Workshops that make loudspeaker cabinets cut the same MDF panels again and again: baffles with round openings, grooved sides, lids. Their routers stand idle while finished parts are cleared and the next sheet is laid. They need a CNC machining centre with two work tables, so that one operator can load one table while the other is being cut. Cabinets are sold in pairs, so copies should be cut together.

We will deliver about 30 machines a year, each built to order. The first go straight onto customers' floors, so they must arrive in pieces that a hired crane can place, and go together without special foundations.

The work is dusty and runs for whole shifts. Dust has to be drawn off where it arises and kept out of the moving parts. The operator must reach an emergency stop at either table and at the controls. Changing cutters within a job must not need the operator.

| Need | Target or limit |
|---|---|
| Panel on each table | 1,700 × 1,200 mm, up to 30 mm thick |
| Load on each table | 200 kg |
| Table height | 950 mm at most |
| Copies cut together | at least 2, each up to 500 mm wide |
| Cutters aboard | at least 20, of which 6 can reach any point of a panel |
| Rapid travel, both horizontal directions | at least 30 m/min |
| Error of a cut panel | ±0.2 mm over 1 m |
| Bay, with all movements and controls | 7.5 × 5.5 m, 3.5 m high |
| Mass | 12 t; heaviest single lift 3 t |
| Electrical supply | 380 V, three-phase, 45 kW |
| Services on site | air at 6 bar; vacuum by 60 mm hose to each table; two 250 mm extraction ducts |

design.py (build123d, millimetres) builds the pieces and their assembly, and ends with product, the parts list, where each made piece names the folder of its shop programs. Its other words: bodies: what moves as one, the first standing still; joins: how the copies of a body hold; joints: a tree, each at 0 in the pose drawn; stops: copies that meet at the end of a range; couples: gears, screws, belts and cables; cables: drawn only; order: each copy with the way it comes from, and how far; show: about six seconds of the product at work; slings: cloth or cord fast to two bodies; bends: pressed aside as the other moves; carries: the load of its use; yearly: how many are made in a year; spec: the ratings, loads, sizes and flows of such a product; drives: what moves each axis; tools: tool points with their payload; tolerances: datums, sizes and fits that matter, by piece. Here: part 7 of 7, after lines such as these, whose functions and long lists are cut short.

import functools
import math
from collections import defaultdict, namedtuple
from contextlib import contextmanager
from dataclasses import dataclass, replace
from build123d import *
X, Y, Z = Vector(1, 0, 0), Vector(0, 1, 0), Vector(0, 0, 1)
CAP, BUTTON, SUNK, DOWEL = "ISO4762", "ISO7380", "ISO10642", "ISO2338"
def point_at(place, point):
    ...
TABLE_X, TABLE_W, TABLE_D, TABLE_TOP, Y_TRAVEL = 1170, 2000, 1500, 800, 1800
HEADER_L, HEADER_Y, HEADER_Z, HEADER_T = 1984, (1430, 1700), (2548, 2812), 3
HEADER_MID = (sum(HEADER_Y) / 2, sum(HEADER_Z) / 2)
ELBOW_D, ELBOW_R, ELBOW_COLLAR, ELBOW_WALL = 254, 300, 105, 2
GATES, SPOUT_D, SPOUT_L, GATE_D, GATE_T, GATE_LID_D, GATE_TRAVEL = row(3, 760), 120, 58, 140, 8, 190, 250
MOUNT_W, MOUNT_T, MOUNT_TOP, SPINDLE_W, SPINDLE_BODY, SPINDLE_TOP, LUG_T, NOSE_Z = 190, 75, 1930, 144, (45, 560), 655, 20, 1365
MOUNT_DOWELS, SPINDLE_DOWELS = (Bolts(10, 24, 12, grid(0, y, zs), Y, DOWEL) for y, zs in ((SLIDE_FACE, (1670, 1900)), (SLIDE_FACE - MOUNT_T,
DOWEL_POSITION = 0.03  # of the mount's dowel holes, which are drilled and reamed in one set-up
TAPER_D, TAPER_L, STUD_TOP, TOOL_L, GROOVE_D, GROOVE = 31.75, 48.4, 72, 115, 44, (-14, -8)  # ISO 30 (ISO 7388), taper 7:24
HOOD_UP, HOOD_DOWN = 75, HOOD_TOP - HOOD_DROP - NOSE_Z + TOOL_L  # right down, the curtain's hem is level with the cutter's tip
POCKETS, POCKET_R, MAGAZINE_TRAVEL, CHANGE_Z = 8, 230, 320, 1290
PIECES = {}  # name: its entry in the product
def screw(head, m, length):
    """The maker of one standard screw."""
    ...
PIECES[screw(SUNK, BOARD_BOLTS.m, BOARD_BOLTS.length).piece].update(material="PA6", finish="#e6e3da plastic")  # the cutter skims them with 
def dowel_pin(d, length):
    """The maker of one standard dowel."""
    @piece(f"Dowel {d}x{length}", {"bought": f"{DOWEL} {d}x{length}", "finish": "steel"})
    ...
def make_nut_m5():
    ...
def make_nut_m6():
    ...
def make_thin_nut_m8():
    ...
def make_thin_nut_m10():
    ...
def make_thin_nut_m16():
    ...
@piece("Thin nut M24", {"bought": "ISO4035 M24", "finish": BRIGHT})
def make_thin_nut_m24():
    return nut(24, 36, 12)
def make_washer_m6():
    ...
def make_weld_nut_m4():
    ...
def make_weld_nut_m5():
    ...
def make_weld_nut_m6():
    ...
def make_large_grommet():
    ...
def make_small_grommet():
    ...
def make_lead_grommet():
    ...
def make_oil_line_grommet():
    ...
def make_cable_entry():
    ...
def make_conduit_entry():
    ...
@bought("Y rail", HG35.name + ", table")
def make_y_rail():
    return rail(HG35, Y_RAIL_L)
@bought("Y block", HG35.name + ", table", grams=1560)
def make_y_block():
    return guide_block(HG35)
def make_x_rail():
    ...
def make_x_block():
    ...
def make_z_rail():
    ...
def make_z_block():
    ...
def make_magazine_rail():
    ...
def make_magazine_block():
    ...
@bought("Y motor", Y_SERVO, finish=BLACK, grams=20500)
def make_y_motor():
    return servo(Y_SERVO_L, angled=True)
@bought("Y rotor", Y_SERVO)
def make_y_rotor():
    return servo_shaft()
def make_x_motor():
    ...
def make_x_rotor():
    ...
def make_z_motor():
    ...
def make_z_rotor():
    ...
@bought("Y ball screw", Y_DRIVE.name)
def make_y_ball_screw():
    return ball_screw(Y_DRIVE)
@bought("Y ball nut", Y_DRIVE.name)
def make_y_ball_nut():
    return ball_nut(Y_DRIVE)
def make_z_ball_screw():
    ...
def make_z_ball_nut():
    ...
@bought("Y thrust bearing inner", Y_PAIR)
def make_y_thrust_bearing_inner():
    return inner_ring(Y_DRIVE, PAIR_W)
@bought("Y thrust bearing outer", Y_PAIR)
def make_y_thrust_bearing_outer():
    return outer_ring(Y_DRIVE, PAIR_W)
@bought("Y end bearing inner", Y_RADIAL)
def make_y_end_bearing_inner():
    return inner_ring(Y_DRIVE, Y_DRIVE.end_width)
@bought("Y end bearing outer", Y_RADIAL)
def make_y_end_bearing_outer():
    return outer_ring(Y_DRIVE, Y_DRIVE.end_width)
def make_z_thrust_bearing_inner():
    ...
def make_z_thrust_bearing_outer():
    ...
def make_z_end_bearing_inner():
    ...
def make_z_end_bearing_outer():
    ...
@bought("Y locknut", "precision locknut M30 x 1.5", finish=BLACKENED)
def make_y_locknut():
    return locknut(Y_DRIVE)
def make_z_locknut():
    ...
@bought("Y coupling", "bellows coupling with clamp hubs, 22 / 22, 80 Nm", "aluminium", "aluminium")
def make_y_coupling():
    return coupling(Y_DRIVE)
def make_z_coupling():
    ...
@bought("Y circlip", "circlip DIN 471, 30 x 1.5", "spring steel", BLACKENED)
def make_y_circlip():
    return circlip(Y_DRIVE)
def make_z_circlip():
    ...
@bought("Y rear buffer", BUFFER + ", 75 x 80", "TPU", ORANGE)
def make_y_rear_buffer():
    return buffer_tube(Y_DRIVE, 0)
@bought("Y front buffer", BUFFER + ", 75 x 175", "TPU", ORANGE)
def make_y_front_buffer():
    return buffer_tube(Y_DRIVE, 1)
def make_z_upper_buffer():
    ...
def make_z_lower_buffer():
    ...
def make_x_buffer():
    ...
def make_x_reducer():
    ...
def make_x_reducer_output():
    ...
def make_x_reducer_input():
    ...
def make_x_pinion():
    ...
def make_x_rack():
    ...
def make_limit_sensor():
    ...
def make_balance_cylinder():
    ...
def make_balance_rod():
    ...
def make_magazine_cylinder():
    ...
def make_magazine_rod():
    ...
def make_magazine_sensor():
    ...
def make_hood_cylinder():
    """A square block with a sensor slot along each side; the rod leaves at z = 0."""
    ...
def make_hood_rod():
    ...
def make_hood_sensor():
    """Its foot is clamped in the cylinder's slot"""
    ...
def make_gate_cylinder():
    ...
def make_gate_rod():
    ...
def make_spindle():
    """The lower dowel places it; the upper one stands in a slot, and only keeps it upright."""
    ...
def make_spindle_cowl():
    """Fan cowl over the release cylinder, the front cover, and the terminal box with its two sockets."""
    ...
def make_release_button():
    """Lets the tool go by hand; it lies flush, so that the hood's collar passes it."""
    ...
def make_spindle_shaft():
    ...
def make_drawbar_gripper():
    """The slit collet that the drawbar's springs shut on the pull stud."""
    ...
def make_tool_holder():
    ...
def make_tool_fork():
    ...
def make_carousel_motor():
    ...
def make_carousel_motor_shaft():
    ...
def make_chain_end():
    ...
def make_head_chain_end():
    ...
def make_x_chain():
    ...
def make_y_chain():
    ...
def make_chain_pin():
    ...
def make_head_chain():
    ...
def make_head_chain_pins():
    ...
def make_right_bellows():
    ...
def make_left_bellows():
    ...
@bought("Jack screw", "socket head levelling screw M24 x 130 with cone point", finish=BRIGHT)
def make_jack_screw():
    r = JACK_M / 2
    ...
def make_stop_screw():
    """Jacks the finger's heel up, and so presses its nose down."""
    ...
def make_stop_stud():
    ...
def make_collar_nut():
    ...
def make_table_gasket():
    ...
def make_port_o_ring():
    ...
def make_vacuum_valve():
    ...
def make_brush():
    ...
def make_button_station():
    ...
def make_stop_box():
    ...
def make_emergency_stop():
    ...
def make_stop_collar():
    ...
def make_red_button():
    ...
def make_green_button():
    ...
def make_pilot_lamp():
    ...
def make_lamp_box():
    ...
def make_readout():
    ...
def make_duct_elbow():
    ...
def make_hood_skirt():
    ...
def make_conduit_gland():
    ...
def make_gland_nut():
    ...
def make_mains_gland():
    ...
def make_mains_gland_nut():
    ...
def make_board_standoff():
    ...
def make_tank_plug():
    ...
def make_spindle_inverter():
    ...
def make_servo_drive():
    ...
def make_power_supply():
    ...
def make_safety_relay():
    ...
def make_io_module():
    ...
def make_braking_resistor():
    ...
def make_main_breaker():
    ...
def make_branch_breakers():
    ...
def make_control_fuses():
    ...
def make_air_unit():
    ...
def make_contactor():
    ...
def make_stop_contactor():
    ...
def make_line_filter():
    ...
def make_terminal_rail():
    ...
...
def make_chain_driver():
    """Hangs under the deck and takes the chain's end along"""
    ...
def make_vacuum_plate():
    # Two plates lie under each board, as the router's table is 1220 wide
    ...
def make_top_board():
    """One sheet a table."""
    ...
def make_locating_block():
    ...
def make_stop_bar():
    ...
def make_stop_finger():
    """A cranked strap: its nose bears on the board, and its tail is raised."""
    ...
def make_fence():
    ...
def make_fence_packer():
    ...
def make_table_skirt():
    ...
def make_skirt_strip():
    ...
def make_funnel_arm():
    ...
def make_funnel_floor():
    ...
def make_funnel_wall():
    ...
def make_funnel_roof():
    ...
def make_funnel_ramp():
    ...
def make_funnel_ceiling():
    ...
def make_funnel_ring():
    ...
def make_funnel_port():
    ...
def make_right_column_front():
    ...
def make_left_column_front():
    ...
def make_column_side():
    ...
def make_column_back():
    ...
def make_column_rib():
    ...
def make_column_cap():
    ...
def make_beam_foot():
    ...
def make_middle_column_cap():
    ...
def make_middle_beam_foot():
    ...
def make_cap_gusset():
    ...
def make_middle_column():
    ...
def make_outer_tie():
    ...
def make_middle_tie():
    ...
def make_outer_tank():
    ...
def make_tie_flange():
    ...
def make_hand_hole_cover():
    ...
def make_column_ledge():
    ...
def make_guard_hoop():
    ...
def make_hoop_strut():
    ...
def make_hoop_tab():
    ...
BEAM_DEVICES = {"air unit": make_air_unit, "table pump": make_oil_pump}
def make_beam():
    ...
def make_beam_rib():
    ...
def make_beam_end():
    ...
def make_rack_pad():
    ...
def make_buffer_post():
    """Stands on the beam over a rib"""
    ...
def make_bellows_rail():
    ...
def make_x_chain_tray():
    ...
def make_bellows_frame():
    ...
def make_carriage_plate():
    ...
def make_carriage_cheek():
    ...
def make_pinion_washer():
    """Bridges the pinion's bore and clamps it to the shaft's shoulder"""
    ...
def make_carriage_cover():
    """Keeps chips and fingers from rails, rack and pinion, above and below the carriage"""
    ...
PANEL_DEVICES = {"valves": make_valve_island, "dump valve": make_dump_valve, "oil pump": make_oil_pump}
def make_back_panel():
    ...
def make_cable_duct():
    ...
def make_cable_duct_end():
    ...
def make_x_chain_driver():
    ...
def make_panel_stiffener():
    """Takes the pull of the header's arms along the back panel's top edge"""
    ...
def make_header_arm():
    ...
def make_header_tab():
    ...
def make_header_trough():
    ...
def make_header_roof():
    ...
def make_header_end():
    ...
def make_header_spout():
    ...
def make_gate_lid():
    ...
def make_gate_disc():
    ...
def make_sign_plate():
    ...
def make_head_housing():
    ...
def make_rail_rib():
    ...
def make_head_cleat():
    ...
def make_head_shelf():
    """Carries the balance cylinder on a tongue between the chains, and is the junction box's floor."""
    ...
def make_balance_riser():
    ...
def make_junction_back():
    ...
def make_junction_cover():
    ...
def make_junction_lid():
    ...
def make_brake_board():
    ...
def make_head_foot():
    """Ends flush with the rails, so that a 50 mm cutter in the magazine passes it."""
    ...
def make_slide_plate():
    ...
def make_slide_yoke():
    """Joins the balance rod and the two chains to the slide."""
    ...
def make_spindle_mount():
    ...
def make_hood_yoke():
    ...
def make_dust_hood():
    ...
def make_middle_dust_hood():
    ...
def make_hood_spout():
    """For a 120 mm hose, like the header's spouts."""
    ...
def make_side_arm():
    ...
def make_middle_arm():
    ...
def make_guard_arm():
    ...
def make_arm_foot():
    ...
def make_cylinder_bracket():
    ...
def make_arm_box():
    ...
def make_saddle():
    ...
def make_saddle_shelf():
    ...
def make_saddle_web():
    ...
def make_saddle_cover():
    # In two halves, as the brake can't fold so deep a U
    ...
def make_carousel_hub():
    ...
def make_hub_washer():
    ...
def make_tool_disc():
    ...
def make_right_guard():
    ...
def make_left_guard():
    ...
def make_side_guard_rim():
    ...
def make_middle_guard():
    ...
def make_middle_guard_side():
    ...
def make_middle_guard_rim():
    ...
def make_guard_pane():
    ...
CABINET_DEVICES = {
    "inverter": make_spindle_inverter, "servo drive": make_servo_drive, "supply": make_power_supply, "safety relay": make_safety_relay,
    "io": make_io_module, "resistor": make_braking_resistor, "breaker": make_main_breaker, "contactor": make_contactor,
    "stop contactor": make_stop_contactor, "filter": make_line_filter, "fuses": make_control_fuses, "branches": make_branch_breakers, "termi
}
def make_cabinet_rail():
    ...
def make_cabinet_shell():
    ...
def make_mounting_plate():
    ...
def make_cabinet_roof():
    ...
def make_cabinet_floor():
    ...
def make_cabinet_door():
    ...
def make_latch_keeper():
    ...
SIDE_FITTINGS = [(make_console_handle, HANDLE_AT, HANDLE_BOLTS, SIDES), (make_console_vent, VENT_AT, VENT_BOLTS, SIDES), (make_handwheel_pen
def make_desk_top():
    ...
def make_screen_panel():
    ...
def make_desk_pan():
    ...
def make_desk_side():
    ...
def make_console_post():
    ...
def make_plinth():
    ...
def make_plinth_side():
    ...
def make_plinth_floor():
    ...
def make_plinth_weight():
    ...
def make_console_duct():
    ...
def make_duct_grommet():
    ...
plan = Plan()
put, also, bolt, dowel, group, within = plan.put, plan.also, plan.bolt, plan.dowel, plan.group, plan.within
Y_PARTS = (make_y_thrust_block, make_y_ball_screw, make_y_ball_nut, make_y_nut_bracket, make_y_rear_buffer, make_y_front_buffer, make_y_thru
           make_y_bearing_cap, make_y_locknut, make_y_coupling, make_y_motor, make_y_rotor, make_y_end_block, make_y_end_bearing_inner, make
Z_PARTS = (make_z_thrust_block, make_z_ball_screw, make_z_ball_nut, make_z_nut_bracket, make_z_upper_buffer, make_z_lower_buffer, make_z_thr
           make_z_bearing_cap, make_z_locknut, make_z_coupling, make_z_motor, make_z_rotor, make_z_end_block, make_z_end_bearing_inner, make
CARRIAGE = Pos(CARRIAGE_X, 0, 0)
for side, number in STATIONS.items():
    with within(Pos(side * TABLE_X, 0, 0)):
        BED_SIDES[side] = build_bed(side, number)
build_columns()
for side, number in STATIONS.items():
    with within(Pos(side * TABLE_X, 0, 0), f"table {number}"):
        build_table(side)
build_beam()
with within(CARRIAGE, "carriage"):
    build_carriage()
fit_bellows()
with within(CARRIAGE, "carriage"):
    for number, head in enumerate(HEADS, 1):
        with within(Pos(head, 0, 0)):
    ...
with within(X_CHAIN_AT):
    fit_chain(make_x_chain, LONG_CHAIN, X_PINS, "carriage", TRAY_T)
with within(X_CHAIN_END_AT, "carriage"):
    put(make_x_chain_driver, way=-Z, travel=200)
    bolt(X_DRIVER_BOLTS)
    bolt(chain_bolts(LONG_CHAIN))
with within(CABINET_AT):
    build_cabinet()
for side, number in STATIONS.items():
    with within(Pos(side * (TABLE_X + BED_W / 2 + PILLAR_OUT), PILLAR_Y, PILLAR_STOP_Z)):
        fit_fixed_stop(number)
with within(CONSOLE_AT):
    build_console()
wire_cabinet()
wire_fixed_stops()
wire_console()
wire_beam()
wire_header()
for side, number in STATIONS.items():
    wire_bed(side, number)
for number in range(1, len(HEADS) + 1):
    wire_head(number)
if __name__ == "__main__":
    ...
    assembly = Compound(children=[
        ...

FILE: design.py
        *plan.each(make_limit_sensor),  # Limit sensor
        *plan.each(screw(CAP, 4, 10)),  # Cap screw M4x10
        *plan.each(screw(CAP, 6, 8)),  # Cap screw M6x8
        *plan.each(make_nose_cover),  # Nose cover
        *plan.each(make_weld_nut_m5),  # Weld nut M5
        *plan.each(make_nose_cheek),  # Nose cheek
        *plan.each(make_nose_lug),  # Nose lug
        *plan.each(make_weld_nut_m6),  # Weld nut M6
        *plan.each(screw(BUTTON, 6, 8)),  # Button screw M6x8
        *plan.each(screw(BUTTON, 6, 12)),  # Button screw M6x12
        *plan.each(make_nose_lid),  # Nose lid
        *plan.each(screw(BUTTON, 5, 10)),  # Button screw M5x10
        *plan.each(make_slotted_tray),  # Slotted tray
        *plan.each(make_y_chain_tray),  # Y chain tray
        *plan.each(screw(SUNK, 4, 12)),  # Countersunk screw M4x12
        *plan.each(make_y_chain),  # Y chain
        *plan.each(make_chain_pin),  # Chain pin
        *plan.each(make_chain_end),  # Chain end
        *plan.each(screw(CAP, 6, 16)),  # Cap screw M6x16
        *plan.each(make_middle_tie),  # Middle tie
        *plan.each(make_tie_flange),  # Tie flange
        *plan.each(make_middle_column),  # Middle column
        *plan.each(make_middle_column_cap),  # Middle column cap
        *plan.each(screw(CAP, 16, 50)),  # Cap screw M16x50
        *plan.each(dowel_pin(16, 50)),  # Dowel 16x50
        *plan.each(make_column_back),  # Column back
        *plan.each(make_column_side),  # Column side
        *plan.each(make_column_rib),  # Column rib
        *plan.each(make_right_column_front),  # Right column front
        *plan.each(make_column_cap),  # Column cap
        *plan.each(make_cap_gusset),  # Cap gusset
        *plan.each(make_outer_tie),  # Outer tie
        *plan.each(make_outer_tank),  # Outer tank
        *plan.each(make_tank_plug),  # Tank plug
        *plan.each(make_hand_hole_cover),  # Hand hole cover
        *plan.each(screw(CAP, 6, 12)),  # Cap screw M6x12
        *plan.each(make_column_ledge),  # Column ledge
        *plan.each(screw(CAP, 12, 25)),  # Cap screw M12x25
        *plan.each(make_guard_hoop),  # Guard hoop
        *plan.each(make_hoop_strut),  # Hoop strut
        *plan.each(make_hoop_tab),  # Hoop tab
        *plan.each(make_left_column_front),  # Left column front
        *plan.each(make_cabinet_rail),  # Cabinet rail
        *plan.each(make_vacuum_valve),  # Vacuum valve
        *plan.each(screw(CAP, 8, 20)),  # Cap screw M8x20
        *plan.each(make_left_table_front),  # Left table front
        *plan.each(make_table_joist),  # Table joist
        *plan.each(make_table_back),  # Table back
        *plan.each(make_table_outer_side),  # Table outer side
        *plan.each(make_table_inner_side),  # Table inner side
        *plan.each(make_table_bearer),  # Table bearer
        *plan.each(make_funnel_arm),  # Funnel arm
        *plan.each(make_table_deck),  # Table deck
        *plan.each(make_vacuum_nipple),  # Vacuum nipple
        *plan.each(make_chain_driver),  # Chain driver
        *plan.each(make_lead_grommet),  # Lead grommet
        *plan.each(make_oil_distributor),  # Oil distributor
        *plan.each(screw(CAP, 5, 25)),  # Cap screw M5x25
        *plan.each(screw(CAP, 10, 55)),  # Cap screw M10x55
        *plan.each(make_port_o_ring),  # Port O-ring
        *plan.each(make_vacuum_plate),  # Vacuum plate
        *plan.each(make_washer_m6),  # Washer M6
        *plan.each(make_table_gasket),  # Table gasket
        *plan.each(make_top_board),  # Top board
        *plan.each(screw(SUNK, 5, 16)),  # Countersunk screw M5x16
        *plan.each(make_locating_block),  # Locating block
        *plan.each(make_stop_bar),  # Stop bar
        *plan.each(screw(CAP, 6, 60)),  # Cap screw M6x60
        *plan.each(make_stop_stud),  # Stop stud
        *plan.each(make_thin_nut_m8),  # Thin nut M8
        *plan.each(make_stop_screw),  # Stop screw
        *plan.each(make_stop_finger),  # Stop finger
        *plan.each(make_collar_nut),  # Collar nut
        *plan.each(make_fence_packer),  # Fence packer
        *plan.each(make_fence),  # Fence
        *plan.each(screw(BUTTON, 6, 30)),  # Button screw M6x30
        *plan.each(screw(CAP, 5, 6)),  # Cap screw M5x6
        *plan.each(make_table_skirt),  # Table skirt
        *plan.each(make_brush),  # Brush
        *plan.each(make_skirt_strip),  # Skirt strip
        *plan.each(screw(BUTTON, 6, 16)),  # Button screw M6x16
        *plan.each(make_button_station),  # Button station
        *plan.each(screw(CAP, 5, 10)),  # Cap screw M5x10
        *plan.each(make_stop_collar),  # Stop collar
        *plan.each(make_emergency_stop),  # Emergency stop
        *plan.each(make_red_button),  # Red button
        *plan.each(make_green_button),  # Green button
        *plan.each(make_funnel_floor),  # Funnel floor
        *plan.each(make_funnel_wall),  # Funnel wall
        *plan.each(make_funnel_ramp),  # Funnel ramp
        *plan.each(make_funnel_port),  # Funnel port
        *plan.each(make_funnel_ring),  # Funnel ring
        *plan.each(make_funnel_ceiling),  # Funnel ceiling
        *plan.each(make_funnel_roof),  # Funnel roof
        *plan.each(make_right_table_front),  # Right table front
        *plan.each(make_beam),  # Beam
        *plan.each(make_beam_rib),  # Beam rib
        *plan.each(make_beam_end),  # Beam end
        *plan.each(make_beam_foot),  # Beam foot
        *plan.each(make_middle_beam_foot),  # Middle beam foot
        *plan.each(make_buffer_post),  # Buffer post
        *plan.each(make_rack_pad),  # Rack pad
        *plan.each(make_bellows_rail),  # Bellows rail
        *plan.each(screw(CAP, 20, 45)),  # Cap screw M20x45
        *plan.each(dowel_pin(16, 40)),  # Dowel 16x40
        *plan.each(make_x_rail),  # X rail
        *plan.each(make_x_rack),  # X rack
        *plan.each(screw(CAP, 6, 30)),  # Cap screw M6x30
        *plan.each(make_x_block),  # X block
        *plan.each(make_x_buffer),  # X buffer
        *plan.each(make_x_chain_tray),  # X chain tray
        *plan.each(make_air_unit),  # Air unit
        *plan.each(make_oil_pump),  # Oil pump
        *plan.each(make_carriage_plate),  # Carriage plate
        *plan.each(make_carriage_cheek),  # Carriage cheek
        *plan.each(screw(CAP, 10, 40)),  # Cap screw M10x40
        *plan.each(make_carriage_cover),  # Carriage cover
        *plan.each(make_oil_line_grommet),  # Oil line grommet
        *plan.each(make_x_reducer),  # X reducer
        *plan.each(make_x_reducer_output),  # X reducer output
        *plan.each(make_x_reducer_input),  # X reducer input
        *plan.each(make_x_pinion),  # X pinion
        *plan.each(make_pinion_washer),  # Pinion washer
        *plan.each(screw(CAP, 10, 25)),  # Cap screw M10x25
        *plan.each(make_x_motor),  # X motor
        *plan.each(make_x_rotor),  # X rotor
        *plan.each(make_right_bellows),  # Right bellows
        *plan.each(make_bellows_frame),  # Bellows frame
        *plan.each(make_left_bellows),  # Left bellows
        *plan.each(make_head_housing),  # Head housing
        *plan.each(make_z_end_seat),  # Z end seat
        *plan.each(make_rail_rib),  # Rail rib
        *plan.each(make_head_cleat),  # Head cleat
        *plan.each(make_head_shelf),  # Head shelf
        *plan.each(make_junction_back),  # Junction back
        *plan.each(make_small_grommet),  # Small grommet
        *plan.each(make_z_rail),  # Z rail
        *plan.each(screw(CAP, 6, 25)),  # Cap screw M6x25
        *plan.each(make_z_block),  # Z block
        *plan.each(make_z_thrust_block),  # Z thrust block
        *plan.each(make_z_ball_screw),  # Z ball screw
        *plan.each(make_z_ball_nut),  # Z ball nut
        *plan.each(make_z_nut_bracket),  # Z nut bracket
        *plan.each(make_z_upper_buffer),  # Z upper buffer
        *plan.each(make_z_lower_buffer),  # Z lower buffer
        *plan.each(make_z_thrust_bearing_outer),  # Z thrust bearing outer
        *plan.each(make_z_thrust_bearing_inner),  # Z thrust bearing inner
        *plan.each(make_z_bearing_cap),  # Z bearing cap
        *plan.each(make_z_locknut),  # Z locknut
        *plan.each(make_z_coupling),  # Z coupling
        *plan.each(make_z_motor),  # Z motor
        *plan.each(make_z_rotor),  # Z rotor
        *plan.each(make_z_end_block),  # Z end block
        *plan.each(screw(CAP, 12, 120)),  # Cap screw M12x120
        *plan.each(make_z_end_bearing_outer),  # Z end bearing outer
        *plan.each(make_z_end_bearing_inner),  # Z end bearing inner
        *plan.each(make_z_circlip),  # Z circlip
        *plan.each(make_balance_riser),  # Balance riser
        *plan.each(make_balance_cylinder),  # Balance cylinder
        *plan.each(make_balance_rod),  # Balance rod
        *plan.each(screw(CAP, 8, 40)),  # Cap screw M8x40
        *plan.each(make_slide_plate),  # Slide plate
        *plan.each(make_slide_yoke),  # Slide yoke
        *plan.each(make_thin_nut_m16),  # Thin nut M16
        *plan.each(make_spindle_mount),  # Spindle mount
        *plan.each(make_hood_yoke),  # Hood yoke
        *plan.each(make_spindle),  # Spindle

        *plan.each(make_spindle_cowl),  # Spindle cowl
        *plan.each(make_release_button),  # Release button
        *plan.each(make_spindle_shaft),  # Spindle shaft
        *plan.each(make_drawbar_gripper),  # Drawbar gripper
        *plan.each(screw(CAP, 8, 110)),  # Cap screw M8x110
        *plan.each(make_tool_holder),  # Tool holder
        *plan.each(make_dust_hood),  # Dust hood
        *plan.each(make_hood_spout),  # Hood spout
        *plan.each(make_hood_skirt),  # Hood skirt
        *plan.each(screw(BUTTON, 5, 16)),  # Button screw M5x16
        *plan.each(make_nut_m5),  # Nut M5
        *plan.each(make_hood_cylinder),  # Hood cylinder
        *plan.each(make_hood_sensor),  # Hood sensor
        *plan.each(make_hood_rod),  # Hood rod
        *plan.each(make_thin_nut_m10),  # Thin nut M10
        *plan.each(make_head_foot),  # Head foot
        *plan.each(make_head_chain),  # Head chain
        *plan.each(make_head_chain_pins),  # Head chain pins
        *plan.each(make_head_chain_end),  # Head chain end
        *plan.each(make_board_standoff),  # Board standoff
        *plan.each(make_brake_board),  # Brake board
        *plan.each(screw(CAP, 3, 6)),  # Cap screw M3x6
        *plan.each(make_head_node),  # Head node
        *plan.each(make_junction_cover),  # Junction cover
        *plan.each(make_junction_lid),  # Junction lid
        *plan.each(make_conduit_gland),  # Conduit gland
        *plan.each(make_gland_nut),  # Gland nut
        *plan.each(screw(BUTTON, 4, 10)),  # Button screw M4x10
        *plan.each(screw(CAP, 12, 40)),  # Cap screw M12x40
        *plan.each(make_middle_dust_hood),  # Middle dust hood
        *plan.each(make_side_arm),  # Side arm
        *plan.each(make_arm_foot),  # Arm foot
        *plan.each(make_cylinder_bracket),  # Cylinder bracket
        *plan.each(make_magazine_rail),  # Magazine rail
        *plan.each(screw(CAP, 5, 20)),  # Cap screw M5x20
        *plan.each(make_magazine_block),  # Magazine block
        *plan.each(make_magazine_cylinder),  # Magazine cylinder
        *plan.each(make_magazine_rod),  # Magazine rod
        *plan.each(make_magazine_sensor),  # Magazine sensor
        *plan.each(make_saddle),  # Saddle
        *plan.each(make_saddle_shelf),  # Saddle shelf
        *plan.each(make_saddle_web),  # Saddle web
        *plan.each(make_carousel_motor),  # Carousel motor
        *plan.each(make_carousel_motor_shaft),  # Carousel motor shaft
        *plan.each(make_saddle_cover),  # Saddle cover
        *plan.each(make_carousel_hub),  # Carousel hub
        *plan.each(make_tool_disc),  # Tool disc
        *plan.each(make_tool_fork),  # Tool fork
        *plan.each(screw(CAP, 5, 16)),  # Cap screw M5x16
        *plan.each(make_hub_washer),  # Hub washer
        *plan.each(make_left_guard),  # Left guard
        *plan.each(make_side_guard_rim),  # Side guard rim
        *plan.each(make_guard_pane),  # Guard pane
        *plan.each(screw(CAP, 10, 30)),  # Cap screw M10x30
        *plan.each(make_right_guard),  # Right guard
        *plan.each(make_middle_arm),  # Middle arm
        *plan.each(make_arm_box),  # Arm box
        *plan.each(make_guard_arm),  # Guard arm
        *plan.each(make_middle_guard),  # Middle guard
        *plan.each(make_middle_guard_side),  # Middle guard side
        *plan.each(make_middle_guard_rim),  # Middle guard rim
        *plan.each(make_back_panel),  # Back panel
        *plan.each(make_header_arm),  # Header arm
        *plan.each(make_header_tab),  # Header tab
        *plan.each(make_cable_duct),  # Cable duct
        *plan.each(make_cable_duct_end),  # Cable duct end
        *plan.each(make_panel_stiffener),  # Panel stiffener
        *plan.each(make_large_grommet),  # Large grommet
        *plan.each(screw(CAP, 8, 16)),  # Cap screw M8x16
        *plan.each(make_valve_island),  # Valve island
        *plan.each(make_dump_valve),  # Dump valve
        *plan.each(make_header_trough),  # Header trough
        *plan.each(make_header_roof),  # Header roof
        *plan.each(make_header_spout),  # Header spout
        *plan.each(make_header_end),  # Header end
        *plan.each(make_duct_elbow),  # Duct elbow
        *plan.each(make_gate_lid),  # Gate lid
        *plan.each(make_gate_cylinder),  # Gate cylinder
        *plan.each(make_gate_rod),  # Gate rod
        *plan.each(screw(SUNK, 4, 10)),  # Countersunk screw M4x10
        *plan.each(make_gate_disc),  # Gate disc
        *plan.each(make_readout),  # Readout
        *plan.each(screw(CAP, 5, 55)),  # Cap screw M5x55
        *plan.each(make_sign_plate),  # Sign plate
        *plan.each(screw(BUTTON, 5, 30)),  # Button screw M5x30
        *plan.each(make_lamp_box),  # Lamp box
        *plan.each(screw(CAP, 5, 12)),  # Cap screw M5x12
        *plan.each(make_pilot_lamp),  # Pilot lamp
        *plan.each(make_x_chain),  # X chain
        *plan.each(make_x_chain_driver),  # X chain driver
        *plan.each(make_cabinet_shell),  # Cabinet shell
        *plan.each(make_latch_keeper),  # Latch keeper
        *plan.each(make_cabinet_roof),  # Cabinet roof
        *plan.each(make_cabinet_floor),  # Cabinet floor
        *plan.each(make_cable_entry),  # Cable entry
        *plan.each(make_conduit_entry),  # Conduit entry
        *plan.each(make_mains_gland),  # Mains gland
        *plan.each(make_mains_gland_nut),  # Mains gland nut
        *plan.each(make_nut_m6),  # Nut M6
        *plan.each(make_mounting_plate),  # Mounting plate
        *plan.each(make_spindle_inverter),  # Spindle inverter
        *plan.each(make_servo_drive),  # Servo drive
        *plan.each(make_power_supply),  # Power supply
        *plan.each(make_safety_relay),  # Safety relay
        *plan.each(make_io_module),  # IO module
        *plan.each(make_braking_resistor),  # Braking resistor
        *plan.each(make_main_breaker),  # Main breaker
        *plan.each(make_contactor),  # Contactor
        *plan.each(make_stop_contactor),  # Stop contactor
        *plan.each(make_line_filter),  # Line filter
        *plan.each(make_control_fuses),  # Control fuses
        *plan.each(make_branch_breakers),  # Branch breakers
        *plan.each(make_terminal_rail),  # Terminal rail
        *plan.each(make_cabinet_fan),  # Cabinet fan
        *plan.each(make_outlet_filter),  # Outlet filter
        *plan.each(make_isolator),  # Isolator
        *plan.each(make_hinge_pin),  # Hinge pin
        *plan.each(make_hinge_eye),  # Hinge eye
        *plan.each(make_cabinet_door),  # Cabinet door
        *plan.each(make_door_gasket),  # Door gasket
        *plan.each(make_latch_body),  # Latch body
        *plan.each(make_latch_handle),  # Latch handle
        *plan.each(make_latch_nut),  # Latch nut
        *plan.each(make_latch_cam),  # Latch cam
        *plan.each(make_stop_box),  # Stop box
        *plan.each(make_plinth_floor),  # Plinth floor
        *plan.each(make_plinth_weight),  # Plinth weight
        *plan.each(make_console_post),  # Console post
        *plan.each(make_plinth),  # Plinth
        *plan.each(make_plinth_side),  # Plinth side
        *plan.each(make_console_duct),  # Console duct
        *plan.each(make_desk_pan),  # Desk pan
        *plan.each(make_desk_side),  # Desk side
        *plan.each(make_weld_nut_m4),  # Weld nut M4
        *plan.each(make_desk_top),  # Desk top
        *plan.each(make_duct_grommet),  # Duct grommet
        *plan.each(make_castor),  # Castor
        *plan.each(make_signal_tower),  # Signal tower
        *plan.each(make_signal_lens),  # Signal lens
        *plan.each(make_screen_panel),  # Screen panel
        *plan.each(make_cnc_unit),  # CNC unit
        *plan.each(make_cnc_screen),  # CNC screen
        *plan.each(screw(BUTTON, 4, 16)),  # Button screw M4x16
        *plan.each(make_operator_panel),  # Operator panel
        *plan.each(make_console_handle),  # Console handle
        *plan.each(make_console_vent),  # Console vent
        *plan.each(make_handwheel_pendant),  # Handwheel pendant
    ])

CUTTING = TABLE_TOP + 3 - NOSE_Z + TOOL_L
SWEEPING = 15 - HOOD_DOWN
SPOUTS = [point_at(CARRIAGE, (x, HEADER_MID[0], HEADER_Z[0] - SPOUT_L + 10)) for x in GATES]
DUST_OUTLET = point_at(CARRIAGE, (HEADER_L / 2 + HEADER_T + ELBOW_R, HEADER_MID[0], HEADER_MID[1] + ELBOW_R + ELBOW_COLLAR - 10))

product = {
    "name": "Twin-table, three-head CNC machining centre for loudspeaker cabinets",
    "yearly": 30,

    # The cut edges of plates and sheets too large to tumble are broken 0.3 by hand before they are coated, which no step says
    "pieces": PIECES,  # steel screws in metal threads are set in medium-strength threadlocker
    "bodies": plan.bodies,
    "joins": plan.joins,  # weld nuts are projection welded, all else by MAG; frames are stress-relieved before they are ground, which no step says
    "joints": plan.joints,
    "couples": plan.couples,
    "drives": plan.drives,
    "tools": plan.tools,
    "slings": plan.slings,
    "bends": plan.bends,
    "stops": plan.stops,
    "tolerances": {name: {"features": [{"at": list(spot + way * MOUNT_DOWELS.grip / 2), "position": DOWEL_POSITION} for spot in MOUNT_DOWELS.spots]}
                   for name, way in (("Slide plate", Y), ("Spindle mount", -Y))},
    # 380 V, three-phase, 80 A: works supply, isolator, main breaker, line filter, contactor, and a branch breaker for each drive.
    # Earth: from the mains cable to the terminal rail's bar, and a lead each to mounting plate, shell, door, both beds, beam and carriage.
    # Control 24 V, 40 A: supply 1, on a 6 A breaker ahead of the contactor; through the fuse module to safety relay, IO module, console, fan and the nodes of heads and valve island.
    # Switched 24 V, 40 A: supply 2, on a 6 A breaker behind the contactor; through the stop contactor and the fuse module to each head (16 A) and to the valves' coils (4 A).
    # Both rails reach each head's brake board in a cable of its own, 4 x 4 mm2, and the valve island in one of 4 x 1.5 mm2; the bus cable carries only data.
    # Spindles 1-3 (8 kW, 18 A): inverters 1-3 (25 A), each with its own braking resistor; 4 x 4 mm2 through the X chain and the right chain of each head.
    # X, Y1, Y2, Z1-Z3 motors (28 A peak at most) and encoders: servo drives 1-6 (30 A peak), an orange cable of 4 x 2.5 mm2 and a green one each.
    # Z brakes (1 A): switched 24 V over the brake board's relay, which the head's node works and reads back.
    # Carousel motors (5 A, 12 A peak; drivers and absolute encoders built in): switched 24 V over the board's 15 A fuse, and the node's bus branch, both in the conduit.
    # Head node, on the bus from the valve island: Z limits, tool clamped, tool released, tool present, spindle thermistor, hood up, hood down and brake in; brake relay and spindle fan out.
    # Valve island's node: parked and at-spindle sensors of the three magazines, dump valve, carriage's oil pump, readouts and lamps.
    # IO module: vacuum valves, tables' oil pump, tables' start and pause buttons, X and Y limit sensors. An axis's two sensors are in series.
    # A spindle starts only with its tool clamped; a magazine moves only with the hood up; a carousel turns and a slide passes the change height only with the magazine parked.
    # Emergency stops of both tables, both beds and the console: two channels to the safety relay. At once it has the drives brake, and opens the stop contactor:
    # the carousels lose their power, the Z brakes drop and the dump valve vents the valves' air. After 0.5 s it takes the servos' torque off,
    # and once the spindles stand it opens the main contactor. It resets only if both contactors have fallen back. Vacuum, tool clamps and balances stay on.
    # Air, 6 bar: air unit, X chain, dump valve, valve island; for each head a 5/2 valve for tool release, magazine and gate, a closed-centre 5/3 valve for the hood, and 4 bar to the balance.
    # Oil: a pump on the carriage and one behind the beam feed six distributors, and these all 26 guide blocks of X, Y and Z, the five ball nuts and the pinion.
    # Heat: the cabinet's devices lose about 1.7 kW, which warms the fan's 380 m3/h by 14 K.
    "cables": plan.cables,
    "order": plan.steps,
    "show": [
        {"move": {"y2": 1150, "x": 500, "gate 2": GATE_TRAVEL, "gate 3": GATE_TRAVEL, "carousel 1": 90}, "seconds": 1.3},
        {"move": {"z2": CUTTING, "z3": CUTTING, "hood 2": SWEEPING, "hood 3": SWEEPING, "spindle 2": 720, "spindle 3": 720}, "seconds": 0.7},
        {"move": {"x": 1200, "spindle 2": 1440, "spindle 3": 1440, "carousel 1": 0}, "seconds": 0.7},
        {"move": {"y2": 950, "spindle 2": 2160, "spindle 3": 2160, "magazine 1": MAGAZINE_TRAVEL}, "seconds": 0.6},
        {"move": {"x": 500, "spindle 2": 2880, "spindle 3": 2880, "y1": 600}, "seconds": 0.7},
        {"move": {"y2": 1150, "spindle 2": 3600, "spindle 3": 3600, "y1": 1150, "magazine 1": 0}, "seconds": 0.6},
        {"move": {"z2": 0, "z3": 0, "hood 2": 0, "hood 3": 0, "gate 2": 0, "gate 3": 0, "gate 1": GATE_TRAVEL}, "seconds": 0.7},
        {"move": {"z1": CUTTING, "hood 1": SWEEPING, "spindle 1": 720, "y2": 600}, "seconds": 0.7},
        {"move": {"x": 0, "spindle 1": 1440, "y2": 0, "carousel 3": 90}, "seconds": 0.7},
        {"move": {"y1": 950, "spindle 1": 2160, "carousel 2": 90}, "seconds": 0.5},
        {"move": {"z1": 0, "hood 1": 0, "gate 1": 0}, "seconds": 0.7},
        {"move": {"y1": 0}, "seconds": 0.9},
    ],
    "carries": [{"on": ["Top board-1"], "newtons": 2000}, {"on": ["Top board-2"], "newtons": 2000}],
    "spec": {
        "grams": 9500000,
        "volts": 380,
        "watts": 45000,
        # The machine stands as it is delivered: the hoses from hoods to header, and from funnels and elbows to the extractor, are fitted on site.
        "flows": [{"of": "air", "bar": 0.03, "in": list(spout), "out": list(DUST_OUTLET), "open": {f"gate {n}": GATE_TRAVEL}, "shut": {f"gate {n}": 0}, "bore": 110}
                  for n, spout in enumerate(SPOUTS, 1)],
    },
}
